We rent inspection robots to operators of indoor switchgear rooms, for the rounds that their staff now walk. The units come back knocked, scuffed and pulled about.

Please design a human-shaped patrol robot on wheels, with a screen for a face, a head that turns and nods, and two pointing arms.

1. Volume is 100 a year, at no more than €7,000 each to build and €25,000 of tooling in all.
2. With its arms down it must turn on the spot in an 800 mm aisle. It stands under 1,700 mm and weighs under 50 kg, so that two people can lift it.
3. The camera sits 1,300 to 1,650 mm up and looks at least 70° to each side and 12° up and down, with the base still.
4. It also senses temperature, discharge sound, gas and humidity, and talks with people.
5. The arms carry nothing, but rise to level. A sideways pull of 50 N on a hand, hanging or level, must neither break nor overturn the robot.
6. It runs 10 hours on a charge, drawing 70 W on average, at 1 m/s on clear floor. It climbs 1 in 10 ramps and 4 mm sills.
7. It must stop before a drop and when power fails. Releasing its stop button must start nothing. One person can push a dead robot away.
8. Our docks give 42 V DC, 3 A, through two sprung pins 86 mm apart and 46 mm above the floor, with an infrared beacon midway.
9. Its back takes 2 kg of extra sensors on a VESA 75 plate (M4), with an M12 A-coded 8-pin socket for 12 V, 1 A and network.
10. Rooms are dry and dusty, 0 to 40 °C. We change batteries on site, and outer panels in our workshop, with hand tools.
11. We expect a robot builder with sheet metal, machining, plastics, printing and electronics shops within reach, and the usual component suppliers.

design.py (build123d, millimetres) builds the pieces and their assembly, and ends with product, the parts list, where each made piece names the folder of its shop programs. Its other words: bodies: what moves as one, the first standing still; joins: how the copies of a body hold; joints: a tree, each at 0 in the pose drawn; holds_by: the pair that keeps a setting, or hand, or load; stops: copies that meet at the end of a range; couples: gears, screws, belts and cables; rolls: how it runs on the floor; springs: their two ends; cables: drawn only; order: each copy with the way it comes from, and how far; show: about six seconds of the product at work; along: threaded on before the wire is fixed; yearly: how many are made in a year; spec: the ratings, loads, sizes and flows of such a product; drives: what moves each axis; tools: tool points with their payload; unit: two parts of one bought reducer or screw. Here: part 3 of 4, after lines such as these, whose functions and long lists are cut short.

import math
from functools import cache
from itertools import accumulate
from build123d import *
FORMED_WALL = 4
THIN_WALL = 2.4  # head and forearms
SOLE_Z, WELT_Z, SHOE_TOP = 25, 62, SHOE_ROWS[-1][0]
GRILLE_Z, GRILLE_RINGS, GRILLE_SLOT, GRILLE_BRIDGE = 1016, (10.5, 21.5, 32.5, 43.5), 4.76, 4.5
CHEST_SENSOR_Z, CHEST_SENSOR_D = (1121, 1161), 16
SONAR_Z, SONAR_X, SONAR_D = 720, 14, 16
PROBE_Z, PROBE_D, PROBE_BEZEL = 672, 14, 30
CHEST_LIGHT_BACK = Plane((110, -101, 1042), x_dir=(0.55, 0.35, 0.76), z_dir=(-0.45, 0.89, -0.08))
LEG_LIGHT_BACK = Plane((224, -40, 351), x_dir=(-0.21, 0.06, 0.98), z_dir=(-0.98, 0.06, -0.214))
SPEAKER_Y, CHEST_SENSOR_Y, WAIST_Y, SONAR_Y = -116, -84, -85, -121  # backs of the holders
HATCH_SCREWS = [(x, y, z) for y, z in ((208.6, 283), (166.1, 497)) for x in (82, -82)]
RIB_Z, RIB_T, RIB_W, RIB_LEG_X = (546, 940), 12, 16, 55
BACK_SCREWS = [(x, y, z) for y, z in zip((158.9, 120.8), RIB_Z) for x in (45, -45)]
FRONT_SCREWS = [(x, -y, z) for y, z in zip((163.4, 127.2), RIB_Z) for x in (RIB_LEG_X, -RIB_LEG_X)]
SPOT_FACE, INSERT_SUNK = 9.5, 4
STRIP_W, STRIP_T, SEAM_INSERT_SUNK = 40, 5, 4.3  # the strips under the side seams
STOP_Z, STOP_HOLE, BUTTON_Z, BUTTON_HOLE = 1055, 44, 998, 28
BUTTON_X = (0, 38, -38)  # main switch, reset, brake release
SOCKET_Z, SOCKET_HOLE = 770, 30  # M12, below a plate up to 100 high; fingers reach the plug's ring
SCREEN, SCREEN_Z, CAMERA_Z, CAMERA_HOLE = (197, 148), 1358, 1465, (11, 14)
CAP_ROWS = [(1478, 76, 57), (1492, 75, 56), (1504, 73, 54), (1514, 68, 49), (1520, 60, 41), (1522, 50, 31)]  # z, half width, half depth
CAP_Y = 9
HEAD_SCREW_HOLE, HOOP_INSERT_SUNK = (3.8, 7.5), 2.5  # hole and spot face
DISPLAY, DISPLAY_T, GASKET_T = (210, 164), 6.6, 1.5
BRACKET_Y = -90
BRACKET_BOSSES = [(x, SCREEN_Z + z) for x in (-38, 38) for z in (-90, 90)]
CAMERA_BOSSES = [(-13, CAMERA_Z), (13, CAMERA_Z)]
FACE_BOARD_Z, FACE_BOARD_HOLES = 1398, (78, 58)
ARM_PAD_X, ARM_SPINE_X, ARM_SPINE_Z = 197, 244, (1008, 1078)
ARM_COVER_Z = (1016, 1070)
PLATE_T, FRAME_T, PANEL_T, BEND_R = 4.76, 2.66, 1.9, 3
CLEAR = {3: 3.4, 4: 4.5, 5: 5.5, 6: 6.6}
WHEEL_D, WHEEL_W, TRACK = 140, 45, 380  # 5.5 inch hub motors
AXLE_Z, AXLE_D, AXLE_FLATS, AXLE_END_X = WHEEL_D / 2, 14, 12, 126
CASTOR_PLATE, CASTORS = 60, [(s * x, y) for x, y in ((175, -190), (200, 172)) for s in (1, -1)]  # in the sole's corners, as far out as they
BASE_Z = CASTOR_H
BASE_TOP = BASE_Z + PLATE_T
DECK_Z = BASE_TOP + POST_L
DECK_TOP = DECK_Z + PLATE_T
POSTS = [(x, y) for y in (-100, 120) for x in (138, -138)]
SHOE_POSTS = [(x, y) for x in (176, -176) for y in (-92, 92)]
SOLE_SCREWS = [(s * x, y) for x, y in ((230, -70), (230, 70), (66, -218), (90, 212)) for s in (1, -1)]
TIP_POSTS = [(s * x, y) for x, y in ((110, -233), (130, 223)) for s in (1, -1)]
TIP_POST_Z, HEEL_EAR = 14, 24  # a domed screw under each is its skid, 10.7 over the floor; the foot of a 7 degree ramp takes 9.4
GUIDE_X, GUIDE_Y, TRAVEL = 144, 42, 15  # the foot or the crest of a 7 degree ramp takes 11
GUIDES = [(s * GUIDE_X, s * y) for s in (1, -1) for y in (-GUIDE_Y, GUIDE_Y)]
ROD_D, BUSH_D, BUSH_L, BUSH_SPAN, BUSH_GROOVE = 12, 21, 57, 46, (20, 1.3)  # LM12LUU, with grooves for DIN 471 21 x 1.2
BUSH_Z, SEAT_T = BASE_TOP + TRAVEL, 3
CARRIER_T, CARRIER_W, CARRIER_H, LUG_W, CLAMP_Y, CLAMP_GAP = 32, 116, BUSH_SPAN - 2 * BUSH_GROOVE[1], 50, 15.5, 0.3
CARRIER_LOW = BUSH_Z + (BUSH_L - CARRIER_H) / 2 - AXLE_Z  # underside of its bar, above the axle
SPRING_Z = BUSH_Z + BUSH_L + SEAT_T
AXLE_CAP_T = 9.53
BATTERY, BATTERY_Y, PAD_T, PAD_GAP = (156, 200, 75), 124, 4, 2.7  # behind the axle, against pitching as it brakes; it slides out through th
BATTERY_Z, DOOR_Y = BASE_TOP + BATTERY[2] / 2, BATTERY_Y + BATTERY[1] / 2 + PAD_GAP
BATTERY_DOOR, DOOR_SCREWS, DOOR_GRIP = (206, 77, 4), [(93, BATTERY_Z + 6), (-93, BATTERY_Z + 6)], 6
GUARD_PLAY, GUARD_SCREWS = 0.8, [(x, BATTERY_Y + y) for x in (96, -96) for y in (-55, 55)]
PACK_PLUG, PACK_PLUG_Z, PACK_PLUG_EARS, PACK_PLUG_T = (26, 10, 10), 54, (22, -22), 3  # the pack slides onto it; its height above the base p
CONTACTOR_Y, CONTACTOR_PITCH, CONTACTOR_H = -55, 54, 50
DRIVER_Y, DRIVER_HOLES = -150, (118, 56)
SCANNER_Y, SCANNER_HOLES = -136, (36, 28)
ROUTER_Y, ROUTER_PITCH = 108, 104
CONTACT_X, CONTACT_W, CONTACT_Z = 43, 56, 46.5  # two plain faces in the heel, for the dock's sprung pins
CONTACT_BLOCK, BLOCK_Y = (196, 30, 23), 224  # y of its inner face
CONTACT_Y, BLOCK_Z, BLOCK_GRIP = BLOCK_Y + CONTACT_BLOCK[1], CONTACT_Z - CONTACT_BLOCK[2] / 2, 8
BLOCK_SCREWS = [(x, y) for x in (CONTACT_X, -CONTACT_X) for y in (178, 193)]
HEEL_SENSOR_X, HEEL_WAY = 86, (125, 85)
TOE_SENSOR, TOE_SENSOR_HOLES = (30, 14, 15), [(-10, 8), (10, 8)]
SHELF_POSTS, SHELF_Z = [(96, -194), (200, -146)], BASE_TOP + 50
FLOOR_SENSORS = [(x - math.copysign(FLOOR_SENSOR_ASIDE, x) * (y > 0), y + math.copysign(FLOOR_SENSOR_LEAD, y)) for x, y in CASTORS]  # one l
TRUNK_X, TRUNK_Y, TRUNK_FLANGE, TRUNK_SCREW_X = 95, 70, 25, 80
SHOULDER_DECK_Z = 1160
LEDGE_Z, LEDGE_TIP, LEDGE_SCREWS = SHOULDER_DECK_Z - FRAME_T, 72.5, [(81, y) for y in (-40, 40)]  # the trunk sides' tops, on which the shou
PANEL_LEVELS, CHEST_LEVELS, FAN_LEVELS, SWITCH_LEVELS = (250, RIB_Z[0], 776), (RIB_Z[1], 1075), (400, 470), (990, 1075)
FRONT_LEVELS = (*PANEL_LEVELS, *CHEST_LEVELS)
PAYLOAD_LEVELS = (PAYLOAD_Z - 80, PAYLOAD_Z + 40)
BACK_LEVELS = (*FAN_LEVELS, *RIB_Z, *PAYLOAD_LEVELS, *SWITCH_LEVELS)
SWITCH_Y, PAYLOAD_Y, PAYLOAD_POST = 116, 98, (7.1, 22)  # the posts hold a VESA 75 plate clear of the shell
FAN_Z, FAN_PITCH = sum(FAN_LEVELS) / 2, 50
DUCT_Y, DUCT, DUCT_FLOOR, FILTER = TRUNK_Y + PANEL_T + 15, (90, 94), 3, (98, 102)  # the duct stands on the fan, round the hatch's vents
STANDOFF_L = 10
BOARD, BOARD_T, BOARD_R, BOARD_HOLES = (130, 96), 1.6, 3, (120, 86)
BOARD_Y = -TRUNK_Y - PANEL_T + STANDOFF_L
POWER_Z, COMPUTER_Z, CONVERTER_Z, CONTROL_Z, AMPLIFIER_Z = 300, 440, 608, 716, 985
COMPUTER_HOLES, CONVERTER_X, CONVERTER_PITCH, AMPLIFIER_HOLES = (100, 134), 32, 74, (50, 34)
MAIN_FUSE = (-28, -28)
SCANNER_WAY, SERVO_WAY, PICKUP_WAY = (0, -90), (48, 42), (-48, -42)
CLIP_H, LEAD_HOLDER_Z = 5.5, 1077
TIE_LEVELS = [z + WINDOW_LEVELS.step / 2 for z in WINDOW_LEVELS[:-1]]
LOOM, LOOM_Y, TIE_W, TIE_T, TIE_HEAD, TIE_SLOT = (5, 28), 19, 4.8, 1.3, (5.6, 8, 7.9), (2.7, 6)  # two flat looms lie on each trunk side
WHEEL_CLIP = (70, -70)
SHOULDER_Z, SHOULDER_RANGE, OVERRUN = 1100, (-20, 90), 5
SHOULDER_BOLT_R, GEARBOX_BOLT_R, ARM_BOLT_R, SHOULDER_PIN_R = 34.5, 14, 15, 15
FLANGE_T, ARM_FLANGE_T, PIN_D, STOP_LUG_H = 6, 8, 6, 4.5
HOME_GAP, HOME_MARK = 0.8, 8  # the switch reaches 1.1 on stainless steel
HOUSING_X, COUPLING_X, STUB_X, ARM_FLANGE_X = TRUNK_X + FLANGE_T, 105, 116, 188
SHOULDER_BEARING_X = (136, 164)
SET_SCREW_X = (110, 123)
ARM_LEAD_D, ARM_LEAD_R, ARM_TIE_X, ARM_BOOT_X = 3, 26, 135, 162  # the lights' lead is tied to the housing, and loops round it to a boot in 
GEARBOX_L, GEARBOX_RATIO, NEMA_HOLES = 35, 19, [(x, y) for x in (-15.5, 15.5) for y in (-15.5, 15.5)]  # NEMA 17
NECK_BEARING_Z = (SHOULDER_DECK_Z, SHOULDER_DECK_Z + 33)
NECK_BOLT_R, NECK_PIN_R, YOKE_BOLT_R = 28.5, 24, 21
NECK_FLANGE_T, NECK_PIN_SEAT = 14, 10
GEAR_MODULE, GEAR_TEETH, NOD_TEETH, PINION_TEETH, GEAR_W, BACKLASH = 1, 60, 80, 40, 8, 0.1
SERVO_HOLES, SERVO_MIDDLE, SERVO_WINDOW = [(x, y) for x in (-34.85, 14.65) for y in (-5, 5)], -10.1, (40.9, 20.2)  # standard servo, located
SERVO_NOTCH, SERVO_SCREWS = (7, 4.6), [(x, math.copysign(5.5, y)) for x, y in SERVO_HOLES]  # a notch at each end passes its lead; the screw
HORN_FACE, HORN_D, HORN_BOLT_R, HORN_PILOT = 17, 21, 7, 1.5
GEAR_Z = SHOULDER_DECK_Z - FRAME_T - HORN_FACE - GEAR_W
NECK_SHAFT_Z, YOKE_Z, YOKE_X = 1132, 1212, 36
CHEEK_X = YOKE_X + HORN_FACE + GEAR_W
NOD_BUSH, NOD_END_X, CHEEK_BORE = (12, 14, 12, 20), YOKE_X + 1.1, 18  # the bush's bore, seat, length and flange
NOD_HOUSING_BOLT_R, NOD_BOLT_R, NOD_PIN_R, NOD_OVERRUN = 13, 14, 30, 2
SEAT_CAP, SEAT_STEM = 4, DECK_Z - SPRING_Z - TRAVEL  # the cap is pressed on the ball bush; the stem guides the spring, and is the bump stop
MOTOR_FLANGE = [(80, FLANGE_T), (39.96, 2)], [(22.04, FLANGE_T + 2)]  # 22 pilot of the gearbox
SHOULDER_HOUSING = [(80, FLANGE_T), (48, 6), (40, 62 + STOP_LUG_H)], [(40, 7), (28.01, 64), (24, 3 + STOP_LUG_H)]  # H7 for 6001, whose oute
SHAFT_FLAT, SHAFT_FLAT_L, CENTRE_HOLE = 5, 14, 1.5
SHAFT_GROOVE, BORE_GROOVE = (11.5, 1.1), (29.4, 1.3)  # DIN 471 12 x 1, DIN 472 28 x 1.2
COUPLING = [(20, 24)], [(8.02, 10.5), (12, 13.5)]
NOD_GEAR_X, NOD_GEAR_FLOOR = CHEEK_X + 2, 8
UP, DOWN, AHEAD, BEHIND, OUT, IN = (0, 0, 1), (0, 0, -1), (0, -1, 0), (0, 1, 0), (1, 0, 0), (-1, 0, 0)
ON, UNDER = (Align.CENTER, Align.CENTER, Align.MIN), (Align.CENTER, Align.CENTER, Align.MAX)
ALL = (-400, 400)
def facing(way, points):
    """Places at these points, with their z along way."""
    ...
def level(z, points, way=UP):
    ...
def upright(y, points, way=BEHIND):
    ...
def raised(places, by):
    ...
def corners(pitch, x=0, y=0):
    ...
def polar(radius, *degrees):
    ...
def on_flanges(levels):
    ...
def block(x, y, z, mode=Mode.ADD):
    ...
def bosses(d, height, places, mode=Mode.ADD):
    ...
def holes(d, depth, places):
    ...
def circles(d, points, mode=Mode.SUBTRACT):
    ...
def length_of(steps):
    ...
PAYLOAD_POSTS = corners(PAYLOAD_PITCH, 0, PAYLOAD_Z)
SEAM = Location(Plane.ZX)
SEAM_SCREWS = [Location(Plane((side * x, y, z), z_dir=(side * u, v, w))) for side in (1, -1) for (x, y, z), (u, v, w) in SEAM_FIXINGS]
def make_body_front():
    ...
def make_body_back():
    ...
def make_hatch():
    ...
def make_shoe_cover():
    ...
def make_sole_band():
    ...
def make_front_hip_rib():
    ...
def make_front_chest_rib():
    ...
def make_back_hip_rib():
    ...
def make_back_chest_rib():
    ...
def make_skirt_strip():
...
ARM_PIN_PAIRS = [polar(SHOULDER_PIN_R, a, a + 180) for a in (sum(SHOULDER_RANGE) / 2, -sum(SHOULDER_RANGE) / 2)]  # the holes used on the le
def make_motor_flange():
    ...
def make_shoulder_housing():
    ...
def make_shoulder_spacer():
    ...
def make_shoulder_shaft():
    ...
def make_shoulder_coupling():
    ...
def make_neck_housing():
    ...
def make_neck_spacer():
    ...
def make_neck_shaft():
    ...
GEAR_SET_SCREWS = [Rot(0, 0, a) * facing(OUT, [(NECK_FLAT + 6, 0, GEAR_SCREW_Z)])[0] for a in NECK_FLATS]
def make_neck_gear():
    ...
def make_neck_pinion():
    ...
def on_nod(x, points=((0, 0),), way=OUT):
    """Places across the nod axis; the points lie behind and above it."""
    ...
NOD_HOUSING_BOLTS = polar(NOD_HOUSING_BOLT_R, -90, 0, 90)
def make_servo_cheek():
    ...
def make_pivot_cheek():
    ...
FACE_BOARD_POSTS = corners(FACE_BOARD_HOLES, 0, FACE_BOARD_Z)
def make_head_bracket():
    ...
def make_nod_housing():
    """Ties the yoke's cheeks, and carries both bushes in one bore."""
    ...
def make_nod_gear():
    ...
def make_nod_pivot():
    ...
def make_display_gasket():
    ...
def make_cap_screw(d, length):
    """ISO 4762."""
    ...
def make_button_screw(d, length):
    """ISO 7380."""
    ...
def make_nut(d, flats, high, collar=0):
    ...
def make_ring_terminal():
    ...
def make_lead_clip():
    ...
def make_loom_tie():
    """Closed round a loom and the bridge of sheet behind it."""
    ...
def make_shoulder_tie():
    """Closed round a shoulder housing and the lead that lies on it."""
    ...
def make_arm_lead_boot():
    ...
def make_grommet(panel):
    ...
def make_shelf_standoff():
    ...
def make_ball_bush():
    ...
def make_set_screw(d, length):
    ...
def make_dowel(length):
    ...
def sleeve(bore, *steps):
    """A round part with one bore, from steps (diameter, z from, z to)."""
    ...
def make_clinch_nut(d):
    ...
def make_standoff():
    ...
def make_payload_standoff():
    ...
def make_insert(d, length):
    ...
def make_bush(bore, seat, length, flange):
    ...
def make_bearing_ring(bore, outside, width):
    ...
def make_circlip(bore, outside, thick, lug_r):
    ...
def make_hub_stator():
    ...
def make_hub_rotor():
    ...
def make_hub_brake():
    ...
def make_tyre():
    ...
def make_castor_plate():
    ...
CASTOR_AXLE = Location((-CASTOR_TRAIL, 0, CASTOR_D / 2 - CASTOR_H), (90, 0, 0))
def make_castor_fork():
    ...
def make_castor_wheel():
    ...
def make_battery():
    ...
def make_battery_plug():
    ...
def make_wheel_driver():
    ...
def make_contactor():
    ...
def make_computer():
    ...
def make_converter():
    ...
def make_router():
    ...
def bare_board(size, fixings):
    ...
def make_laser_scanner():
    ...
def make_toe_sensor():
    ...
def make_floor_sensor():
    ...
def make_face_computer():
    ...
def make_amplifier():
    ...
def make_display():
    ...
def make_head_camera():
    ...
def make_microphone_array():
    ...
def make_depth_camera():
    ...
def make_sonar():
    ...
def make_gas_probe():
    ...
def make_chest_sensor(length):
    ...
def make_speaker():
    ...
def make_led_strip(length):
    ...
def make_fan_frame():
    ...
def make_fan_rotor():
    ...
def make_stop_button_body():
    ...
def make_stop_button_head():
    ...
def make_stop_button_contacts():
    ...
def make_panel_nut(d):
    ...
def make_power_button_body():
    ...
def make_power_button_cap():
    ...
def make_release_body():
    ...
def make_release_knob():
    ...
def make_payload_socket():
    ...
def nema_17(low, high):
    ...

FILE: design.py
def make_shoulder_motor():
    with BuildPart() as motor:
        nema_17(-38, 0)
        bosses(22, 2, [(0, 0, 0)])
        holes(3, 5.5, level(0, NEMA_HOLES))
        add(sleeve(0, (5.1, -36, 2), (26.4, -30.2, -7.8)), mode=Mode.SUBTRACT)
    return motor.part


def make_shoulder_motor_rotor():
    return sleeve(0, (5, -35, 14), (26, -30, -8))


def make_gearbox_case():
    with BuildPart() as case:
        nema_17(-GEARBOX_L, 4 - GEARBOX_L)
        holes(CLEAR[3], 4, level(4 - GEARBOX_L, NEMA_HOLES))
        add(sleeve(0, (36, -GEARBOX_L, 0), (22, 0, 2)))
        holes(3, 7, level(0, polar(GEARBOX_BOLT_R)))
        add(sleeve(0, (22.04, -GEARBOX_L, -31), (28, -31, -9.8), (8.1, -9.8, 2)), mode=Mode.SUBTRACT)
    return case.part


def make_gearbox_sun():
    return sleeve(5, (9, -31, -14))


def make_gearbox_output():
    with BuildPart() as shaft:
        add(sleeve(0, (27, -16, -10), (8, -10, 20)))  # planet carrier and D shaft
        holes(9.4, 2.2, level(-16, [(0, 0)], DOWN))
        block((3, 5), ALL, (5, 20), Mode.SUBTRACT)
    return shaft.part


def make_home_switch():
    return sleeve(0, (8, 0, 22), (7, 22, 26))


def make_servo_case():
    with BuildPart() as case:
        with BuildSketch():
            with Locations((SERVO_MIDDLE, 0)):
                RectangleRounded(54.5, 20, 1.6)
            circles(4.4, SERVO_HOLES)
        extrude(amount=2.5)
        with Locations((SERVO_MIDDLE, 0, 10)):
            Box(40.4, 20, 36.7, align=UNDER)
        bosses(13, 1.6, [(0, 0, 10)])
        holes(6, 8, [(0, 0, 11.6)])
    return case.part


def make_servo_horn():
    with BuildPart() as horn:
        add(sleeve(0, (5.9, 3.7, 12), (9, 12, 14), (HORN_D, 14, HORN_FACE)))
        holes(3, 3, level(HORN_FACE, polar(HORN_BOLT_R)))
    return horn.part


# ---------------------------------------------------------------- circuit boards
def make_power_board():
    with BuildPart() as board:
        add(bare_board(BOARD, corners(BOARD_HOLES)))
        holes(2.4, BOARD_T, level(BOARD_T, [MAIN_FUSE]))  # the fuse holder's peg
    return board.part


def make_control_board():
    return bare_board(BOARD, corners(BOARD_HOLES))


# ---------------------------------------------------------------- where the copies stand; the robot's left is +x
SIDES = [Location(), Rot(0, 0, 180)]


def both(places):
    return [side * p for side in SIDES for p in places]


def panel_at(y):
    """A flat panel stood up, with its back at y."""
    return facing(AHEAD, [(0, y, 0)])


def on_panel(y, z, x=0):
    """A board or unit that looks backward, upright."""
    return [Location(Plane((x, y, z), x_dir=IN, z_dir=BEHIND))]


def pair(plane):
    flip = lambda v: Vector(-v.X, v.Y, v.Z)
    return [Location(plane), Location(Plane(flip(plane.origin), flip(plane.x_dir), flip(plane.z_dir)))]


FRONT_Y, BACK_Y = -TRUNK_Y - PANEL_T, TRUNK_Y + PANEL_T
RIB_FEET = [(x, z) for z in RIB_Z for x in (RIB_LEG_X, -RIB_LEG_X)]
HUBS = both(facing(OUT, [(TRACK / 2, 0, AXLE_Z)]))
CASTOR_PLACES = [Location((x, y, BASE_Z), (0, 0, -90)) for x, y in CASTORS]
CAP_Z = AXLE_Z - AXLE_FLATS / 2 - AXLE_CAP_T
CONTACT_FIXINGS = level(BLOCK_Z, CONTACT_SCREWS, DOWN)
TOES = toe_places(1) + toe_places(-1)
STOP_BUTTON, PAYLOAD_SOCKET, FAN = upright(SWITCH_Y, [(0, STOP_Z)]), upright(PAYLOAD_Y, [(0, SOCKET_Z)]), upright(BACK_Y, [(0, FAN_Z)])
POWER_BUTTON, RESET_BUTTON, RELEASE_KNOB = [upright(SWITCH_Y, [(x, BUTTON_Z)]) for x in BUTTON_X]
PACK_FRONT_Y, PACK_STUDS = BATTERY_Y - BATTERY[1] / 2, [(x, BASE_TOP + PACK_PLUG_Z) for x in PACK_PLUG_EARS]
LOOM_TIES = [Location((s * (TRUNK_X - (FRAME_T + LOOM[0]) / 2), way * LOOM_Y, z), (0, 0, 90 - 90 * s)) for s in (1, -1) for way in (1, -1) for z in TIE_LEVELS[way < 0:]]
GEARBOXES, MOTORS = both(on_shoulder(TRUNK_X)), both(on_shoulder(TRUNK_X - GEARBOX_L))
SHOULDER_BEARINGS = both([on_shoulder(x)[0] for x in SHOULDER_BEARING_X])
ARM_PINS = [side * p for side, pins in zip(SIDES, ARM_PIN_PAIRS) for p in on_shoulder(ARM_FLANGE_X - 12.5, pins)]
HOME_Z = SHOULDER_Z - COUPLING[0][0][0] / 2 - HOME_GAP
TERMINALS = [p * Rot(0, 0, 90) for p in raised(CONTACT_FIXINGS[:2], PANEL_T)]
NECK_BEARINGS = [Pos(0, 0, z) for z in NECK_BEARING_Z]
HORNS = [servo * Rot(0, 0, -180 / PINION_TEETH) for servo in (TURN_SERVO, NOD_SERVO)]
PINIONS = [horn * Pos(0, 0, HORN_FACE + GEAR_W) * Rot(180, 0, 0) for horn in HORNS]
SENSOR_FIXINGS = SPEAKER_FIXINGS + WAIST_FIXINGS + SONAR_FIXINGS
ARM_STRIPS = both(facing(OUT, [(ARM_SPINE_X + 3, 0, sum(ARM_COVER_Z) / 2)]) + level(ARM_SPINE_Z[0], [(ARM_SPINE_X - 18, 0)]))


def at(places, piece):
    return [place * piece for place in places]


if __name__ == "__main__":
    assembly = Compound(children=[
        Pos(0, 0, BASE_Z) * make_base_plate(),  # Base plate-1
        Location() * make_sole_band(),  # Sole band-1
        *at(level(BASE_Z - FORMED_WALL, SOLE_SCREWS, DOWN), make_button_screw(4, 8)),  # Sole screw
        *at(CASTOR_PLACES, make_castor_plate()),  # Castor plate
        *at(CASTOR_PLACES, make_castor_fork()),  # Castor fork
        *at([p * CASTOR_AXLE for p in CASTOR_PLACES], make_castor_wheel()),  # Castor wheel
        *at(level(BASE_Z - 2, CASTOR_SCREWS, DOWN), make_cap_screw(5, 8)),  # Castor screw
        *at(level(BASE_TOP, POSTS), make_deck_post()),  # Deck post
        *at(level(BASE_TOP, SHOE_POSTS), make_shoe_post()),  # Shoe post
        *at(level(BASE_TOP, GUIDES), make_guide_rod()),  # Guide rod
        *at(level(BASE_Z, POSTS + GUIDES, DOWN), make_cap_screw(6, 16)),  # Base screw
        *at(level(BASE_Z, SHOE_POSTS, DOWN), make_cap_screw(4, 12)),  # Shoe post screw
        *at(level(TIP_POST_Z, TIP_POSTS), make_tip_post()),  # Tip post
        *at(level(BASE_TOP, TIP_POSTS), make_cap_screw(6, 16)),  # Tip post screw
        *at(level(TIP_POST_Z, TIP_POSTS, DOWN), make_button_screw(6, 12)),  # Skid screw
        *at(both([Pos(GUIDE_X, 0, AXLE_Z)]), make_wheel_carrier()),  # Wheel carrier
        *at(level(BUSH_Z, GUIDES), make_ball_bush()),  # Guide ball bush
        *at(level(AXLE_Z + CARRIER_LOW + CARRIER_H, GUIDES), make_circlip(BUSH_GROOVE[0], 25.4, 1.2, 12.8)),  # Upper bush circlip
        *at(level(AXLE_Z + CARRIER_LOW, GUIDES, DOWN), make_circlip(BUSH_GROOVE[0], 25.4, 1.2, 12.8)),  # Lower bush circlip
        *at(level(BUSH_Z + BUSH_L - SEAT_CAP, GUIDES), make_spring_seat()),  # Spring seat
        *at(HUBS, make_hub_stator()),  # Hub motor stator
        *at(HUBS, make_hub_brake()),  # Hub motor brake
        *at(HUBS, make_hub_rotor()),  # Hub motor rotor
        *at(HUBS, make_tyre()),  # Tyre
        *at(both([Pos(GUIDE_X, 0, CAP_Z)]), make_axle_cap()),  # Axle cap
        *at(both(level(CAP_Z, [(GUIDE_X, CLAMP_Y), (GUIDE_X, -CLAMP_Y)], DOWN)), make_cap_screw(6, 20)),  # Axle screw
        *at(level(SPRING_Z, GUIDES), make_wheel_spring()),  # Wheel spring
        Pos(0, BATTERY_Y, BASE_TOP) * make_battery(),  # Battery-1
        *at(upright(DOOR_Y, [(0, BATTERY_Z)], AHEAD), make_battery_pad()),  # Battery pad
        Location() * make_battery_door(),  # Battery door-1
        *at(upright(DOOR_Y + DOOR_GRIP, DOOR_SCREWS), make_button_screw(4, 12)),  # Door screw
        Pos(0, BATTERY_Y, BASE_TOP) * make_battery_guard(),  # Battery guard-1
        *at(upright(DOOR_Y - PANEL_T, DOOR_SCREWS, AHEAD), make_clinch_nut(4)),  # Door nut
        *at(upright(PACK_FRONT_Y, PACK_STUDS, AHEAD), sleeve(0, (3, 0, 12))),  # Battery plug stud
        *at(upright(PACK_FRONT_Y - PANEL_T, [(0, BASE_TOP + PACK_PLUG_Z)], AHEAD), make_battery_plug()),  # Battery plug
        *at(upright(PACK_FRONT_Y - PANEL_T - PACK_PLUG_T, PACK_STUDS, AHEAD), make_nut(3, 5.5, 2.4, 1.6)),  # Battery plug nut
        *at(pair(Plane((*WHEEL_CLIP, BASE_TOP), x_dir=BEHIND, z_dir=UP)), make_lead_clip()),  # Wheel lead clip

        *at(level(BASE_TOP + PANEL_T, GUARD_SCREWS), make_button_screw(4, 8)),  # Guard screw
        Pos(0, DRIVER_Y, BASE_TOP) * make_wheel_driver(),  # Wheel driver-1
        *at(level(BASE_TOP + 2, corners(DRIVER_HOLES, 0, DRIVER_Y)), make_button_screw(4, 8)),  # Driver screw
        Pos(0, CONTACTOR_Y, BASE_TOP) * make_contactor(),  # Wheel contactor-1
        *at(level(BASE_TOP + 2, CONTACTOR_EARS), make_button_screw(4, 8)),  # Contactor screw
        Location() * make_contact_block(),  # Contact block-1
        *at(CONTACT_FIXINGS, make_insert(4, 8)),  # Contact insert
        *at(level(BASE_Z - BLOCK_GRIP, BLOCK_SCREWS, DOWN), make_cap_screw(4, 12)),  # Block screw
        *at(level(BLOCK_Z, [(CONTACT_X, CONTACT_Y), (-CONTACT_X, CONTACT_Y)]), make_charge_contact()),  # Charge contact
        *at(TERMINALS, make_ring_terminal()),  # Ring terminal
        *at(raised(TERMINALS, 1.6) + raised(CONTACT_FIXINGS[2:], PANEL_T), make_button_screw(4, 10)),  # Contact screw
        *at(HEEL_EYES[:1], make_chest_sensor(CONTACT_BLOCK[1])),  # Dock receiver
        *at(HEEL_EYES[1:], make_chest_sensor(CONTACT_BLOCK[1])),  # Heel sensor
        *at([Pos(0, 0, SHELF_Z), Pos(0, 0, SHELF_Z + FRAME_T) * Rot(0, 180, 0)], make_sensor_shelf()),  # Sensor shelf
        *at(level(BASE_TOP, SHELF_FEET), make_shelf_standoff()),  # Shelf standoff
        *at(level(SHELF_Z + FRAME_T, SHELF_FEET), make_button_screw(4, 8)),  # Shelf screw
        *at(TOES, make_toe_sensor()),  # Toe sensor
        *at([toe * p for toe in TOES for p in level(-FRAME_T, TOE_SENSOR_HOLES, DOWN)], make_button_screw(3, 8)),  # Toe sensor screw
        *at(level(BASE_TOP, FLOOR_SENSORS), make_floor_sensor()),  # Cliff sensor
        *at(level(BASE_TOP + BOARD_T, FLOOR_SENSOR_EARS), make_button_screw(3, 6)),  # Cliff sensor screw
        Pos(0, 0, DECK_Z) * make_top_deck(),  # Top deck-1
        *at(level(DECK_Z, TRUNK_FEET, DOWN), make_clinch_nut(6)),  # Foot nut
        *at(level(DECK_Z, ROUTER_EARS, DOWN), make_clinch_nut(4)),  # Router nut
        *at(level(DECK_TOP, POSTS + GUIDES), make_cap_screw(6, 16)),  # Deck screw
        *at(level(DECK_TOP, [SCANNER_WAY]) + level(BASE_TOP, [HEEL_WAY]), make_grommet(PLATE_T)),  # Deck grommet
        Pos(0, SCANNER_Y, DECK_Z) * make_laser_scanner(),  # Laser scanner-1
        *at(level(DECK_TOP, corners(SCANNER_HOLES, 0, SCANNER_Y)), make_cap_screw(3, 12)),  # Scanner screw
        Pos(0, ROUTER_Y, DECK_TOP) * make_router(),  # Router-1
        *at(level(DECK_TOP + 2, ROUTER_EARS), make_button_screw(4, 10)),  # Router screw
        Location() * make_shoe_cover(),  # Shoe cover-1
        *at(level(SHOE_TOP, SHOE_POSTS), make_button_screw(4, 12)),  # Shoe screw
        *at(SIDES, make_trunk_side()),  # Trunk side
        *at(LOOM_TIES, make_loom_tie()),  # Loom tie
        *at(upright(FRAME_T - TRUNK_Y, on_flanges(FRONT_LEVELS)), make_clinch_nut(4)),  # Front nut
        *at(upright(TRUNK_Y - FRAME_T, on_flanges(BACK_LEVELS), AHEAD), make_clinch_nut(4)),  # Back nut
        *at(both(on_shoulder(TRUNK_X - FRAME_T, polar(SHOULDER_BOLT_R), IN)), make_clinch_nut(4)),  # Shoulder nut
        *at(both(level(LEDGE_Z - FRAME_T, LEDGE_SCREWS, DOWN)), make_clinch_nut(4)),  # Ledge nut
        *at(level(DECK_TOP + FRAME_T, TRUNK_FEET), make_cap_screw(6, 12)),  # Foot screw
        *at(panel_at(-TRUNK_Y), make_equipment_panel()),  # Equipment panel
        *at(upright(FRONT_Y, BOARD_POSTS), make_standoff()),  # Board standoff
        *at(upright(FRONT_Y, UNIT_FIXINGS, AHEAD), make_clinch_nut(4)),  # Unit nut
        *at(on_panel(BOARD_Y, POWER_Z), make_power_board()),  # Power board
        *at(on_panel(BOARD_Y, CONTROL_Z), make_control_board()),  # Control board
        *at(upright(BOARD_Y + BOARD_T, BOARD_POSTS), make_button_screw(3, 6)),  # Board screw
        *at(on_panel(-TRUNK_Y, COMPUTER_Z), make_computer()),  # Navigation computer
        *at(on_panel(-TRUNK_Y, CONVERTER_Z, CONVERTER_X), make_converter()),  # Main converter
        *at(on_panel(-TRUNK_Y, CONVERTER_Z, -CONVERTER_X), make_converter()),  # Servo converter
        *at(upright(2 - TRUNK_Y, UNIT_FIXINGS), make_button_screw(4, 8)),  # Unit screw
        *at(panel_at(-TRUNK_Y), make_chest_panel()),  # Chest panel
        Pos(0, 0, LEAD_HOLDER_Z) * make_lead_holder(),  # Lead holder-1
        *at(upright(-TRUNK_Y, [(0, LEAD_HOLDER_Z)], AHEAD), make_insert(4, 8)),  # Lead holder insert
        *at(upright(FRONT_Y, [(0, LEAD_HOLDER_Z)], AHEAD), make_button_screw(4, 10)),  # Lead holder screw
        *at(upright(FRONT_Y, AMPLIFIER_POSTS), make_standoff()),  # Amplifier standoff
        *at(on_panel(BOARD_Y, AMPLIFIER_Z), make_amplifier()),  # Amplifier
        *at(upright(BOARD_Y + BOARD_T, AMPLIFIER_POSTS), make_button_screw(3, 6)),  # Amplifier screw
        *at(upright(FRONT_Y, on_flanges(PANEL_LEVELS + CHEST_LEVELS), AHEAD), make_button_screw(4, 8)),  # Front panel screw
        *at(panel_at(BACK_Y), make_fan_plate()),  # Fan plate
        *at(upright(TRUNK_Y, FAN_FIXINGS, AHEAD), make_clinch_nut(4)),  # Fan nut
        *at(FAN, make_fan_frame()),  # Fan frame
        *at(FAN, make_fan_rotor()),  # Fan rotor
        Location() * make_fan_duct(),  # Fan duct-1
        *at(upright(DUCT_Y + DUCT_FLOOR, FAN_FIXINGS), make_cap_screw(4, 25)),  # Fan screw
        Location() * make_switch_bracket(),  # Switch bracket-1
        *at(STOP_BUTTON, make_stop_button_body()),  # Emergency stop body
        *at(STOP_BUTTON, make_stop_button_head()),  # Emergency stop head
        *at(STOP_BUTTON, make_panel_nut(22)),  # Emergency stop nut
        *at(STOP_BUTTON, make_stop_button_contacts()),  # Emergency stop contacts
        *at(POWER_BUTTON, make_power_button_body()),  # Main switch body
        *at(POWER_BUTTON, make_power_button_cap()),  # Main switch button
        *at(POWER_BUTTON, make_panel_nut(19)),  # Main switch nut
        *at(RESET_BUTTON, make_power_button_body()),  # Reset switch body
        *at(RESET_BUTTON, make_power_button_cap()),  # Reset switch button
        *at(RESET_BUTTON, make_panel_nut(19)),  # Reset switch nut
        *at(RELEASE_KNOB, make_release_body()),  # Brake release body
        *at(RELEASE_KNOB, make_release_knob()),  # Brake release knob
        *at(RELEASE_KNOB, make_panel_nut(19)),  # Brake release nut
        Location() * make_payload_bracket(),  # Payload bracket-1
        *at(upright(PAYLOAD_Y - PANEL_T, PAYLOAD_POSTS), make_payload_standoff()),  # Payload standoff
        *at(PAYLOAD_SOCKET, make_payload_socket()),  # Payload socket
        *at(raised(PAYLOAD_SOCKET, -PANEL_T - 3), make_nut(16, 19, 3)),  # Payload socket nut
        *at(upright(BACK_Y, on_flanges(FAN_LEVELS + PAYLOAD_LEVELS + SWITCH_LEVELS)), make_button_screw(4, 8)),  # Back panel screw
        *at(MOTORS, make_shoulder_motor()),  # Shoulder motor
        *at(MOTORS, make_shoulder_motor_rotor()),  # Shoulder motor rotor
        *at(GEARBOXES, make_gearbox_case()),  # Gearbox case
        *at(GEARBOXES, make_gearbox_sun()),  # Gearbox sun
        *at(GEARBOXES, make_gearbox_output()),  # Gearbox output
        *at(both(on_shoulder(TRUNK_X - GEARBOX_L + 4, NEMA_HOLES)), make_cap_screw(3, 8)),  # Motor screw
        *at(GEARBOXES, make_motor_flange()),  # Motor flange
        *at(both(on_shoulder(TRUNK_X + length_of(MOTOR_FLANGE), polar(GEARBOX_BOLT_R))), make_cap_screw(3, 12)),  # Gearbox screw
        *at(both(on_shoulder(COUPLING_X)), make_shoulder_coupling()),  # Shoulder coupling
        *at(both([Pos(SET_SCREW_X[0], 0, SHOULDER_Z + 3 + 6)]), make_set_screw(4, 6)),  # Motor set screw
        *at(both([Pos(SET_SCREW_X[1], 0, SHOULDER_Z + SHAFT_FLAT + 6)]), make_set_screw(4, 6)),  # Shaft set screw
        *at(both(on_shoulder(HOUSING_X)), make_shoulder_housing()),  # Shoulder housing
        *at(SHOULDER_BEARINGS, make_bearing_ring(12, 17.1, 8)),  # Shoulder bearing inner
        *at(SHOULDER_BEARINGS, make_bearing_ring(17.6, 28, 8)),  # Shoulder bearing outer
        *at(both(on_shoulder(SHOULDER_BEARING_X[0] + 8)), make_shoulder_spacer()),  # Shoulder spacer
        *at(both(on_shoulder(SHOULDER_BEARING_X[0] - 1.2)), make_circlip(24.4, BORE_GROOVE[0], 1.2, 12)),  # Bore circlip
        *at(both(on_shoulder(STUB_X)), make_shoulder_shaft()),  # Shoulder shaft
        *at(both(on_shoulder(SHOULDER_BEARING_X[0] - 1)), make_circlip(SHAFT_GROOVE[0], 15, 1, 7.7)),  # Shaft circlip
        *at(ARM_PINS, make_dowel(12)),  # Arm stop pin
        *at(both(level(HOME_Z, [(SET_SCREW_X[1], 0)], DOWN)), make_home_switch()),  # Home switch
        *at(both(level(SHOULDER_Z - SHOULDER_HOUSING[0][-1][0] / 2, [(SET_SCREW_X[1], 0)], DOWN)), make_nut(8, 13, 4)),  # Switch lock nut
        *at(both(on_shoulder(HOUSING_X + FLANGE_T, polar(SHOULDER_BOLT_R))), make_cap_screw(4, 18)),  # Shoulder screw
        *at(pair(Plane((ARM_TIE_X, 0, SHOULDER_Z), x_dir=AHEAD, z_dir=OUT)), make_shoulder_tie()),  # Shoulder tie
        Location() * make_shoulder_deck(),  # Shoulder deck-1
        *at(level(SHOULDER_DECK_Z - FRAME_T, polar(NECK_BOLT_R), DOWN), make_clinch_nut(4)),  # Neck nut
        *at(both(level(SHOULDER_DECK_Z, LEDGE_SCREWS)), make_button_screw(4, 8)),  # Shoulder deck screw
        *at(level(SHOULDER_DECK_Z, [SERVO_WAY, PICKUP_WAY]), make_grommet(FRAME_T)),  # Neck grommet
        Pos(0, 0, SHOULDER_DECK_Z) * make_neck_housing(),  # Neck housing-1
        *at(NECK_BEARINGS, make_bearing_ring(25, 28.8, 7)),  # Neck bearing inner
        *at(NECK_BEARINGS, make_bearing_ring(29.3, 37, 7)),  # Neck bearing outer
        Pos(0, 0, NECK_BEARING_Z[0] + 7) * make_neck_spacer(),  # Neck spacer-1
        *at(level(SHOULDER_DECK_Z + NECK_PIN_SEAT, NECK_STOPS, DOWN), make_dowel(24)),  # Neck stop pin
        *at(level(SHOULDER_DECK_Z + NECK_FLANGE_T, polar(NECK_BOLT_R)), make_cap_screw(4, 20)),  # Neck screw
        Pos(0, 0, NECK_SHAFT_Z) * make_neck_shaft(),  # Neck shaft-1
        Pos(0, 0, GEAR_Z) * make_neck_gear(),  # Neck gear-1
        *at([Pos(0, 0, GEAR_Z) * p for p in GEAR_SET_SCREWS], make_set_screw(4, 6)),  # Gear set screw
        *at(level(GEAR_Z, polar(NECK_PIN_R, 180)), make_dowel(20)),  # Gear stop pin
        TURN_SERVO * make_servo_case(),  # Turn servo case-1
        HORNS[0] * make_servo_horn(),  # Turn servo output-1
        *at([TURN_SERVO * Pos(x, y, 2.5) for x, y in SERVO_SCREWS], make_button_screw(3, 10)),  # Turn servo screw
        *at([TURN_SERVO * p for p in level(-FRAME_T, SERVO_SCREWS, DOWN)], make_nut(3, 5.5, 2.4, 1.6)),  # Turn servo nut
        *at(PINIONS, make_neck_pinion()),  # Neck pinion
        *at([pinion * p for pinion in PINIONS for p in level(0, polar(HORN_BOLT_R), DOWN)], make_cap_screw(3, 12)),  # Pinion screw
        Location() * make_servo_cheek(),  # Servo cheek-1
        Location() * make_pivot_cheek(),  # Pivot cheek-1
        *at(level(YOKE_Z + FRAME_T, polar(YOKE_BOLT_R)), make_button_screw(4, 10)),  # Yoke screw
        NOD_SERVO * make_servo_case(),  # Nod servo case-1
        HORNS[1] * make_servo_horn(),  # Nod servo output-1
        *at([NOD_SERVO * Pos(x, y, 2.5) for x, y in SERVO_SCREWS], make_button_screw(3, 10)),  # Nod servo screw
        *at([NOD_SERVO * p for p in level(-FRAME_T, SERVO_SCREWS, DOWN)], make_nut(3, 5.5, 2.4, 1.6)),  # Nod servo nut
        *at([on_nod(FRAME_T - YOKE_X)[0] * Rot(0, 0, -90)], make_nod_housing()),  # Nod housing
        *at(on_nod(YOKE_X, NOD_HOUSING_BOLTS) + on_nod(-YOKE_X, NOD_HOUSING_BOLTS, IN), make_button_screw(3, 8)),  # Nod housing screw
        *at(on_nod(YOKE_X) + on_nod(-YOKE_X, way=IN), make_bush(*NOD_BUSH)),  # Nod bush
        *at(on_nod(NOD_GEAR_X, way=IN), make_nod_gear()),  # Nod gear
        *at(on_nod(CHEEK_X, [(-NOD_PIN_R, 0)], IN), make_dowel(30)),  # Nod stop pin
        *at(on_nod(NOD_GEAR_X - NOD_GEAR_FLOOR, way=IN), make_nod_pivot()),  # Nod pivot
        *at(on_nod(NOD_GEAR_X), make_cap_screw(4, 18)),  # Pivot screw
        Location() * make_head_bracket(),  # Head bracket-1
        *at(on_nod(CHEEK_X + PANEL_T, polar(NOD_BOLT_R)), make_button_screw(3, 8)),  # Cheek screw
        *at(upright(BRACKET_Y, FACE_BOARD_POSTS), make_standoff()),  # Face standoff
        *at(on_panel(BRACKET_Y + STANDOFF_L, FACE_BOARD_Z), make_face_computer()),  # Face computer
        *at(upright(BRACKET_Y + STANDOFF_L + BOARD_T, FACE_BOARD_POSTS), make_button_screw(3, 6)),  # Face computer screw
        Location() * make_face_shell(),  # Face shell-1
        Location() * make_neck_trim(-1),  # Chin trim-1
        Location() * make_display_frame(),  # Display frame-1
        Location() * make_head_hoop(),  # Head hoop-1
        *at(raised(HEAD_SCREWS, -HOOP_INSERT_SUNK), make_insert(3, 5)),  # Hoop insert
        *at(FACE_FIXINGS, make_insert(3, 5)),  # Face insert
        *at(upright(BRACKET_Y - DISPLAY_T, [(0, SCREEN_Z)], AHEAD), make_display_gasket()),  # Display gasket
        *at(upright(BRACKET_Y, [(0, SCREEN_Z)], AHEAD), make_display()),  # Display
        *at(upright(BRACKET_Y + PANEL_T, BRACKET_BOSSES), make_button_screw(3, 6)),  # Bracket screw
        *at(on_panel(BRACKET_Y, CAMERA_Z), make_head_camera()),  # Head camera
        *at(upright(BRACKET_Y + BOARD_T, CAMERA_BOSSES), make_button_screw(3, 6)),  # Camera screw
        Location() * make_head_back(),  # Head back-1
        Location() * make_neck_trim(1),  # Nape trim-1
        Location() * make_head_cap(),  # Head cap-1
        Pos(0, CAP_Y, CAP_ROWS[-1][0] - THIN_WALL) * make_microphone_array(),  # Microphone array-1
        *at(HEAD_SCREWS, make_button_screw(3, 8)),  # Head screw
        Location() * make_body_front(),  # Body front-1
        Location() * make_front_hip_rib(),  # Front hip rib-1
        Location() * make_front_chest_rib(),  # Front chest rib-1
        *at(upright(FRONT_Y, RIB_FEET), make_insert(4, 8)),  # Front rib insert
        *at(upright(-TRUNK_Y, RIB_FEET), make_button_screw(4, 10)),  # Front rib screw
        *at(raised(facing(AHEAD, FRONT_SCREWS), -INSERT_SUNK), make_insert(4, 8)),  # Front insert
        *at(facing(AHEAD, FRONT_SCREWS), make_button_screw(4, 12)),  # Front screw
        *at(both([SEAM]), make_skirt_strip()),  # Skirt strip
        *at(both([SEAM]), make_waist_strip()),  # Waist strip
        *at(both([SEAM]), make_shoulder_strip()),  # Shoulder strip
        *at(raised(SEAM_SCREWS, -SEAM_INSERT_SUNK), make_insert(4, 8)),  # Seam insert
        *at(SEAM_SCREWS, make_button_screw(4, 12)),  # Seam screw
        Location() * make_left_chest_lens(),  # Left chest lens-1
        Location() * make_right_chest_lens(),  # Right chest lens-1
        Location() * make_left_leg_lens(),  # Left leg lens-1
        Location() * make_right_leg_lens(),  # Right leg lens-1
        *at(pair(CHEST_LIGHT_BACK), make_led_strip(50)),  # Chest LED strip
        *at(pair(LEG_LIGHT_BACK), make_led_strip(200)),  # Leg LED strip
        Location() * make_chest_plate(),  # Chest plate-1
        Location() * make_speaker_holder(),  # Speaker holder-1
        Location() * make_chest_sensor_holder(),  # Chest sensor holder-1
        Location() * make_depth_camera_holder(),  # Depth camera holder-1
        Location() * make_sonar_holder(),  # Sonar holder-1
        *at(SENSOR_FIXINGS, make_insert(3, 5)),  # Holder insert
        *at(on_panel(SPEAKER_Y, GRILLE_Z), make_speaker()),  # Speaker
        WAIST_SEAT * make_depth_camera(),  # Depth camera-1
        *at(on_panel(SONAR_Y, SONAR_Z), make_sonar()),  # Sonar
        *at(on_panel(SONAR_Y, PROBE_Z), make_gas_probe()),  # Gas probe
        *at(on_panel(CHEST_SENSOR_Y, CHEST_SENSOR_Z[0]), make_chest_sensor(34)),  # Infrared thermometer
        *at(on_panel(CHEST_SENSOR_Y, CHEST_SENSOR_Z[1]), make_chest_sensor(17)),  # Sound pickup
        *at(raised(SENSOR_FIXINGS, BOARD_T), make_button_screw(3, 6)),  # Holder screw
        Location() * make_back_hip_rib(),  # Back hip rib-1
        Location() * make_back_chest_rib(),  # Back chest rib-1
        *at(upright(TRUNK_Y + 6, on_flanges(RIB_Z)), make_cap_screw(4, 12)),  # Back rib screw
        *at(raised(facing(BEHIND, BACK_SCREWS), -INSERT_SUNK), make_insert(4, 8)),  # Back rib insert
        Location() * make_body_back(),  # Body back-1
        *at(facing(BEHIND, BACK_SCREWS), make_button_screw(4, 12)),  # Back screw
        Location() * make_hatch_frame(),  # Hatch frame-1
        *at(raised(facing(BEHIND, HATCH_SCREWS), -INSERT_SUNK), make_insert(4, 8)),  # Hatch insert
        Location() * make_hatch(),  # Hatch-1
        Location() * make_fan_filter(),  # Fan filter-1
        *at(facing(BEHIND, HATCH_SCREWS), make_button_screw(4, 12)),  # Hatch screw
        *at(SIDES, make_upper_arm()),  # Upper arm
        *at(SIDES, make_forearm()),  # Forearm
        *at(both(ARM_COVER_FIXINGS), make_insert(3, 5)),  # Arm insert
        *at(ARM_STRIPS, make_led_strip(34)),  # Arm LED strip
        *at(both(on_shoulder(ARM_PAD_X, [ARM_LEAD])), make_arm_lead_boot()),  # Arm lead boot
        *at(both(on_shoulder(ARM_PAD_X, ARM_BOLTS)), make_cap_screw(4, 16)),  # Arm screw
        *at(SIDES, make_arm_light_cover()),  # Arm light cover
        *at(both(raised(ARM_COVER_FIXINGS, 4)), make_button_screw(3, 8)),  # Arm cover screw
    ])


# ---------------------------------------------------------------- the product
WHITE, OPAL, DARK = "#ecebe8 paint", "#fff6f0 plastic", "black plastic"
SHEET, BAR = "aluminium 5052-H32", "aluminium 6061-T6"
MADE = [  # material, finish, pieces
    ("ABS", WHITE, "Body front", "Body back", "Hatch", "Shoe cover", "Sole band", "Face shell", "Head back"),
    ("resin", WHITE, "Head cap", "Upper arm"),
    ("PETG", WHITE, "Battery door"),
    ("PETG", "#f2a562 plastic", "Forearm"),  # translucent amber
    ("PETG", "white plastic", "Skirt strip", "Waist strip", "Shoulder strip"),
    ("resin", OPAL, "Arm light cover", "Left chest lens", "Right chest lens"),
    ("PETG", "#ffb4ae plastic", "Left leg lens", "Right leg lens"),
    ("resin", "#b9b374 plastic", "Chest plate"),
    ("PETG", DARK, "Front hip rib", "Front chest rib", "Back hip rib", "Back chest rib", "Hatch frame", "Contact block", "Lead holder", "Fan duct"),
    ("PETG", DARK, "Speaker holder", "Chest sensor holder", "Depth camera holder", "Sonar holder", "Display frame", "Head hoop"),
    ("mild steel S235", "black paint", "Base plate", "Battery guard"),
    ("mild steel S235", "zinc steel", "Axle cap"),
    (SHEET, "aluminium", "Top deck", "Trunk side", "Shoulder deck", "Equipment panel", "Chest panel", "Fan plate", "Switch bracket", "Servo cheek", "Pivot cheek", "Head bracket"),
    (SHEET, "black anodised aluminium", "Sensor shelf"),
    (BAR, "black anodised aluminium", "Deck post", "Shoe post", "Tip post", "Wheel carrier"),
    (BAR, "aluminium", "Motor flange", "Shoulder housing", "Shoulder spacer", "Neck housing", "Neck spacer", "Neck shaft", "Neck gear", "Nod housing", "Nod gear"),
    ("hardened shaft steel", "ground steel", "Guide rod"),
    ("acetal (POM)", "white plastic", "Spring seat"),
    ("stainless steel 303", "stainless steel", "Shoulder shaft", "Shoulder coupling", "Nod pivot"),
    ("brass C360", "brass", "Neck pinion"),
    ("brass C260", "nickel", "Charge contact"),
    ("spring steel", "blackened steel", "Wheel spring"),
    ("foam", "black foam", "Battery pad", "Display gasket"),
    ("FR4", "green plastic", "Power board", "Control board"),
    (SHEET, "black anodised aluminium", "Payload bracket"),
]
STANDARD = {  # size: pieces and their counts
    "ISO4762 M6x12": {"Foot screw": 6},
    "ISO4762 M6x16": {"Base screw": 8, "Deck screw": 8, "Tip post screw": 4},
    "ISO7380 M6x12": {"Skid screw": 4},
    "ISO4762 M6x20": {"Axle screw": 4},
    "ISO4762 M5x8": {"Castor screw": 16},
    "ISO4762 M4x12": {"Shoe post screw": 4, "Block screw": 4, "Back rib screw": 4},
    "ISO4762 M4x16": {"Arm screw": 8},
    "ISO4762 M4x18": {"Shoulder screw": 8, "Pivot screw": 1},
    "ISO4762 M4x20": {"Neck screw": 4},
    "ISO4762 M4x25": {"Fan screw": 4},
    "ISO4762 M3x12": {"Scanner screw": 4, "Gearbox screw": 8, "Pinion screw": 8},
    "ISO4762 M3x8": {"Motor screw": 8},
    "ISO7380 M4x8": {"Guard screw": 4, "Driver screw": 4, "Unit screw": 8, "Front panel screw": 10, "Back panel screw": 12, "Shoulder deck screw": 4, "Sole screw": 8, "Contactor screw": 2, "Shelf screw": 4},
    "ISO7380 M4x10": {"Contact screw": 4, "Router screw": 2, "Yoke screw": 4, "Front rib screw": 4, "Lead holder screw": 1},
    "ISO7380 M4x12": {"Shoe screw": 4, "Front screw": 4, "Back screw": 4, "Hatch screw": 4, "Seam screw": 8, "Door screw": 2},
    "ISO7380 M3x6": {"Board screw": 8, "Amplifier screw": 4, "Cliff sensor screw": 8, "Face computer screw": 4, "Bracket screw": 4, "Camera screw": 2, "Holder screw": 8},
    "ISO7380 M3x8": {"Head screw": 4, "Arm cover screw": 4, "Cheek screw": 4, "Nod housing screw": 6, "Toe sensor screw": 12},
    "ISO7380 M3x10": {"Turn servo screw": 4, "Nod servo screw": 4},
    "ISO10511 M3": {"Turn servo nut": 4, "Nod servo nut": 4, "Battery plug nut": 2},
    "ISO4026 M4x6": {"Motor set screw": 2, "Shaft set screw": 2, "Gear set screw": 2},
    "ISO2338 6x12": {"Arm stop pin": 4},
    "CLINCH M6": {"Foot nut": 6},
    "CLINCH M4": {"Router nut": 2, "Front nut": 10, "Back nut": 16, "Ledge nut": 4, "Door nut": 2, "Shoulder nut": 8, "Unit nut": 8, "Fan nut": 4, "Neck nut": 4},
    "STANDOFF M3x10": {"Board standoff": 8, "Amplifier standoff": 4, "Face standoff": 4},
    "STANDOFF M4x22": {"Payload standoff": 4},
    "STUD M3x12": {"Battery plug stud": 2},
    "INSERT M4x8": {"Contact insert": 4, "Seam insert": 8, "Front rib insert": 4, "Front insert": 4, "Back rib insert": 4, "Hatch insert": 4, "Lead holder insert": 1},
    "INSERT M3x5": {"Face insert": 6, "Hoop insert": 4, "Holder insert": 8, "Arm insert": 4},
    "BEARING 6001": {"Shoulder bearing inner": 4, "Shoulder bearing outer": 4},
    "BEARING 6805": {"Neck bearing inner": 2, "Neck bearing outer": 2},
}
LOCKED = {f"{name} screw" for name in ("Castor", "Base", "Deck", "Axle", "Foot", "Shoe post", "Tip post", "Skid", "Guard", "Driver", "Unit", "Front panel", "Back panel", "Shoulder deck", "Yoke", "Cheek", "Motor set", "Shaft set", "Gear set")}
LOCKED |= {f"{name} screw" for name in ("Motor", "Gearbox", "Shoulder", "Neck", "Pinion", "Pivot", "Nod housing", "Shelf")}
# Beside plastic the lock is a dry nylon patch, since a liquid would craze it
PATCHED = {f"{name} screw" for name in ("Sole", "Shoe", "Front rib", "Back rib", "Arm", "Block", "Contact", "Fan", "Scanner", "Bracket", "Door", "Seam", "Contactor", "Toe sensor", "Cliff sensor")}
COUNT = {name: n for pieces in STANDARD.values() for name, n in pieces.items()}
COUNT |= dict.fromkeys(("Castor plate", "Castor fork", "Castor wheel", "Shoe post", "Guide rod", "Wheel spring", "Arm LED strip", "Deck post", "Tip post"), 4)
COUNT |= dict.fromkeys(("Guide ball bush", "Upper bush circlip", "Lower bush circlip", "Spring seat", "Shelf standoff", "Cliff sensor"), 4) | {"Toe sensor": 6, "Loom tie": len(LOOM_TIES)}
COUNT |= dict.fromkeys(("Wheel carrier", "Hub motor stator", "Hub motor rotor", "Tyre", "Axle cap", "Charge contact", "Trunk side", "Shoulder motor", "Shoulder motor rotor", "Gearbox case", "Gearbox sun", "Gearbox output", "Motor flange", "Shoulder coupling"), 2)
COUNT |= dict.fromkeys(("Shoulder housing", "Shoulder spacer", "Bore circlip", "Shoulder shaft", "Shaft circlip", "Home switch", "Switch lock nut", "Chest LED strip", "Leg LED strip", "Upper arm", "Forearm", "Arm light cover", "Neck grommet"), 2)
COUNT |= dict.fromkeys(("Neck stop pin", "Ring terminal", "Wheel lead clip", "Shoulder tie", "Arm lead boot", "Hub motor brake", "Heel sensor", "Sensor shelf", "Deck grommet"), 2)
COUNT |= dict.fromkeys(("Neck pinion", "Nod bush", "Skirt strip", "Waist strip", "Shoulder strip"), 2)
LIMBS = [(0, "left", 1), (1, "right", -1)]


def every(*names):
    return [f"{name}-{k + 1}" for name in names for k in range(COUNT.get(name, 1))]


def half(k, *names):
    """The first (0) or second (1) half of the copies: those of the left or the right side."""
    return [f"{name}-{k * COUNT[name] // 2 + n + 1}" for name in names for n in range(COUNT[name] // 2)]


def joined(how, copies, *hosts):
    """The copies, shared out evenly among the copies of the hosts."""
    hosts = every(*hosts)
    return [[copy, hosts[k * len(hosts) // len(copies)], how] for k, copy in enumerate(copies)]


def unit(name, material, finish, grams, threads=None):
    return {"bought": name, "material": material, "finish": finish, "grams": grams} | ({"threads": threads} if threads else {})


def thread(male, d, pitch, z0, z1, points=((0, 0),)):
    return [{"male": male, "d": d, "pitch": pitch, "from": [x, y, z0], "to": [x, y, z1]} for x, y in points]


HUB_MOTOR = "brushless hub servo motor 5.5 inch, 36 V 100 W, 3 N m rated, 8 N m peak, Hall sensors and 1024 line encoder, with spring-applied brake 3 N m and its hand release lever"
CASTOR = "plate swivel castor 50 mm, non-marking rubber wheel, 70 high, 40 kg"
STEPPER = "NEMA 17 stepper motor 42 x 38, 0.3 N m, 1.2 A"
GEARBOX = f"planetary gearbox 36 mm, {GEARBOX_RATIO}:1, two stages, D shaft 8"

SERVO = "hobby servo standard {} g, digital, 270 deg, {} N m, 7.4 V, with potentiometer feedback on a fourth wire, and metal disc horn"
STRONG_SERVO, LIGHT_SERVO = SERVO.format(65, 3.2), SERVO.format(55, 1.3)  # blocked, the nod presses with 23 N at the chin and 32 N at the shoulder
STOP = "emergency stop button 22 mm, 40 mm head, twist release, 2 NC"
SWITCH = "panel push button 19 mm, latching, raised, 5 A at 48 V DC"
RESET = "panel push button 19 mm, momentary, raised, 2 A at 48 V DC"
RELEASE = "pull knob 19 mm, turn to lock, with two Bowden cables and a contact that opens when it is pulled"
SOCKET = "panel socket M12, A-coded, 8 pins, 30 V 2 A, 14 proud, with M16 x 1.5 lock nut"
AXIAL_FAN = "axial fan 60 x 60 x 15, 12 V 1.6 W, 28 m3/h"
UNITS = {
    "Hub motor stator": unit(HUB_MOTOR, "steel", "steel", 1200),
    "Hub motor brake": unit(HUB_MOTOR, "steel", "blackened steel", 400),
    "Hub motor rotor": unit(HUB_MOTOR, "aluminium", "aluminium", 900),
    "Tyre": unit(HUB_MOTOR, "rubber", "black rubber", 250),
    "Castor plate": unit(CASTOR, "zinc steel", "zinc steel", 86),
    "Castor fork": unit(CASTOR, "zinc steel", "zinc steel", 93),
    "Castor wheel": unit(CASTOR, "rubber", "grey rubber", 33),
    "Guide ball bush": unit("linear ball bush 12 x 21 x 57, long, 657 N", "bearing steel", "ground steel", 80),
    **dict.fromkeys(("Upper bush circlip", "Lower bush circlip"), unit("shaft circlip DIN 471 21 x 1.2, groove 20 x 1.3", "spring steel", "blackened spring steel", 1.4) | {"flexible": True}),
    "Shelf standoff": unit("hexagon standoff M4 x 50, male and female, steel", "zinc steel", "zinc steel", 16, thread(True, 4, 0.7, 0, -6) + thread(False, 4, 0.7, 50, 40)),
    "Nod bush": unit("flanged plain bush 12 x 14 x 12, flange 20, plastic", "filled pa6", "dark grey plastic", 1),
    "Bore circlip": unit("bore circlip DIN 472 28 x 1.2, groove 29.4 x 1.3", "spring steel", "blackened spring steel", 1.8) | {"flexible": True},
    "Shaft circlip": unit("shaft circlip DIN 471 12 x 1, groove 11.5 x 1.1", "spring steel", "blackened spring steel", 0.5) | {"flexible": True},
    "Deck grommet": unit("cable grommet, hole 25, bore 19, groove 4.8", "rubber EPDM", "black rubber", 3),
    "Neck grommet": unit("cable grommet, hole 25, bore 19, groove 2.7", "rubber EPDM", "black rubber", 2),
    "Wheel lead clip": unit("self-adhesive cable clip 19 x 19, for 3 to 5 mm", "pa6", "white plastic", 1),
    **dict.fromkeys(("Loom tie", "Shoulder tie"), unit("nylon cable tie 4.8 wide, 200 long, pulled tight and cut off", "pa66", "natural white nylon", 1.2)),
    "Arm lead boot": unit("strain relief boot, moulded on its 3 mm lead, hole 8", "tpu", "black rubber", 1.2),
    "Chin trim": unit("edge trim, round-nosed channel for 2.5 mm, 190 long, self-adhesive", "rubber EPDM", "white rubber", 4),
    "Nape trim": unit("edge trim, round-nosed channel for 2.5 mm, 400 long, self-adhesive", "rubber EPDM", "white rubber", 8),
    "Ring terminal": unit("bare ring terminal 2.5 mm2, M4", "copper, tinned", "tin", 1.2),
    "Neck stop pin": unit("hardened dowel pin 6 m6 x 24, steel, ISO 8734", "hardened steel, 60 HRC", "ground steel", 5.3),
    "Gear stop pin": unit("hardened dowel pin 6 m6 x 20, steel, ISO 8734", "hardened steel, 60 HRC", "ground steel", 4.4),
    "Nod stop pin": unit("hardened dowel pin 6 m6 x 30, steel, ISO 8734", "hardened steel, 60 HRC", "ground steel", 6.6),
    "Battery": unit("lithium-ion battery pack 37 V 20 Ah, with BMS protection, thermistor, blind-mate socket and pull strap", "cells in a pvc sleeve", "#1c2430 plastic", 4100),
    "Battery plug": unit("blind-mate drawer connector, 2 poles, 60 V 40 A, touch-proof, its insert floats 1.5 mm", "pbt", DARK, 18),
    "Wheel driver": unit("dual hub motor servo driver 24 to 48 V, 2 x 10 A, CAN, with switchable terminator, enable input and two brake outputs on a supply of their own", "aluminium", "black anodised aluminium", 380),
    "Wheel contactor": unit("sealed DC contactor, breaks 50 A at 72 V DC, coil 36 V 2 W, with mirror contact", "pa6", DARK, 120),
    "Toe sensor": unit("time-of-flight range sensor, 8 x 8 zones over 45 deg, 4 m, 12 V 0.4 W, CAN in and out", "abs", DARK, 9, thread(False, 3, 0.5, 0, 7, TOE_SENSOR_HOLES)),
    "Cliff sensor": unit("infrared floor distance sensor, 12 V 0.2 W, CAN in and out", "abs", DARK, 5),
    "Heel sensor": unit("time-of-flight range sensor, 16 mm barrel, 2 m, 12 V 0.2 W, CAN in and out", "abs", DARK, 10),
    "Dock receiver": unit("infrared docking beacon sensor, 16 mm barrel, 12 V 0.2 W, CAN in and out", "abs", DARK, 10),
    "Laser scanner": unit("2D lidar laser scanner 905 nm, 25 m, 5 V 2 W, USB", "pc", DARK, 190, thread(False, 3, 0.5, 0, -9, corners(SCANNER_HOLES))),
    "Router": unit("wireless router 12 V 3 W", "abs", "grey plastic", 130),
    "Navigation computer": unit("fanless box computer with inertial sensor, RS-232 and two CAN ports with switchable terminators, 12 V 18 W", "aluminium", "black anodised aluminium", 750),
    "Main converter": unit("DC-DC converter 30 to 60 V in, 12 V 10 A out, potted", "aluminium", "aluminium", 170),
    "Servo converter": unit("DC-DC converter 12 V in, 7.4 V 5 A out, current limited, potted", "aluminium", "aluminium", 170),
    "Amplifier": unit("audio amplifier module 12 V 10 W", "fr4", "blue plastic", 25),
    "Fan frame": unit(AXIAL_FAN, "pbt", DARK, 24),
    "Fan rotor": unit(AXIAL_FAN, "pbt", "dark grey plastic", 17),
    "Fan filter": unit("coarse dust filter mat 98 x 102, 10 thick, pressed to 8, with self-adhesive rim", "foam", "black foam", 3),
    "Emergency stop body": unit(STOP, "pa6", "yellow plastic", 14, thread(True, 22, 1.5, -13, -0.5)),
    "Emergency stop head": unit(STOP, "pa6", "red plastic", 14),
    "Emergency stop nut": unit(STOP, "pa6", "grey plastic", 4, thread(False, 22, 1.5, -PANEL_T - 6, -PANEL_T)),
    "Emergency stop contacts": unit(STOP, "pa6", "grey plastic", 28),
    "Main switch body": unit(SWITCH, "stainless steel", "stainless steel", 22, thread(True, 19, 1, -16, -0.5)),
    "Main switch button": unit(SWITCH, "stainless steel", "stainless steel", 4),
    "Main switch nut": unit(SWITCH, "brass", "nickel", 6, thread(False, 19, 1, -PANEL_T - 6, -PANEL_T)),
    "Reset switch body": unit(RESET, "stainless steel", "stainless steel", 22, thread(True, 19, 1, -16, -0.5)),
    "Reset switch button": unit(RESET, "pa6", "blue plastic", 2),
    "Reset switch nut": unit(RESET, "brass", "nickel", 6, thread(False, 19, 1, -PANEL_T - 6, -PANEL_T)),
    "Brake release body": unit(RELEASE, "zinc steel", "zinc steel", 70, thread(True, 19, 1, -16, -0.5)),
    "Brake release knob": unit(RELEASE, "steel", DARK, 25),
    "Brake release nut": unit(RELEASE, "brass", "nickel", 6, thread(False, 19, 1, -PANEL_T - 6, -PANEL_T)),
    "Payload socket": unit(SOCKET, "brass, nickel plated", "nickel", 28, thread(True, 16, 1.5, -15, 0)),
    "Payload socket nut": unit(SOCKET, "brass, nickel plated", "nickel", 2.8, thread(False, 16, 1.5, 0, 3)),
    "Shoulder motor": unit(STEPPER, "steel", "black paint", 200, thread(False, 3, 0.5, 0, -5.5, NEMA_HOLES)),
    "Shoulder motor rotor": unit(STEPPER, "steel", "steel", 90),
    "Gearbox case": unit(GEARBOX, "steel", "steel", 190, thread(False, 3, 0.5, 0, -7, polar(GEARBOX_BOLT_R))),
    "Gearbox sun": unit(GEARBOX, "steel", "steel", 6),
    "Gearbox output": unit(GEARBOX, "steel", "steel", 37),
    "Home switch": unit("inductive proximity switch M8 x 1, 2 mm, 12 V, NPN", "stainless steel", "stainless steel", 10, thread(True, 8, 1, 0, 22)),
    "Switch lock nut": unit("thin lock nut ISO 8675 M8 x 1", "stainless steel", "stainless steel", 3, thread(False, 8, 1, 0, 4)),
    "Turn servo case": unit(STRONG_SERVO, "pa6, glass-filled", DARK, 64),
    "Nod servo case": unit(LIGHT_SERVO, "pa6, glass-filled", DARK, 54),
    **{f"{axis} servo output": unit(servo, "steel", "steel", 8, thread(False, 3, 0.5, HORN_FACE, HORN_FACE - 3, polar(HORN_BOLT_R))) for axis, servo in (("Turn", STRONG_SERVO), ("Nod", LIGHT_SERVO))},
    "Face computer": unit("interaction computer board, 4 GB, 12 V 6 W", "fr4", "green plastic", 80),
    "Display": unit("LCD display 9.7 inch 4:3 with cover glass, 4 W", "glass", "#a8f5ee plastic", 330),
    "Head camera": unit("camera module 8 MP wide angle, 5 V 1 W, USB", "fr4", DARK, 8),
    "Microphone array": unit("ring microphone array, 5 V 0.5 W, USB", "fr4", DARK, 14),
    "Speaker": unit("loudspeaker 3 inch, square frame, 4 ohm 10 W", "steel", "black paint", 177),
    "Depth camera": unit("depth camera module, structured light, 60 x 45 deg, 5 V 2.5 W, USB", "abs", DARK, 90),
    "Sonar": unit("ultrasonic range sensor, two 16 mm transducers, 5 V 0.1 W", "fr4", DARK, 12),
    "Gas probe": unit("gas, humidity and temperature sensor probe, 5 V 0.2 W, I2C", "stainless steel", "light grey plastic", 25),
    "Infrared thermometer": unit("infrared temperature sensor, 16 mm barrel, 5 V 0.1 W, I2C", "aluminium", DARK, 14),
    "Sound pickup": unit("ultrasonic discharge sound sensor, 16 mm barrel, 5 V 0.1 W", "aluminium", "grey plastic", 8),
    "Chest LED strip": unit("LED strip 12 V 0.5 W, 10 x 50, self-adhesive", "pvc", OPAL, 2),
    "Leg LED strip": unit("LED strip 12 V 1.5 W, 10 x 200, self-adhesive", "pvc", OPAL, 7),
    "Arm LED strip": unit("LED strip 12 V 0.4 W, 10 x 34, self-adhesive", "pvc", OPAL, 1.5),
}
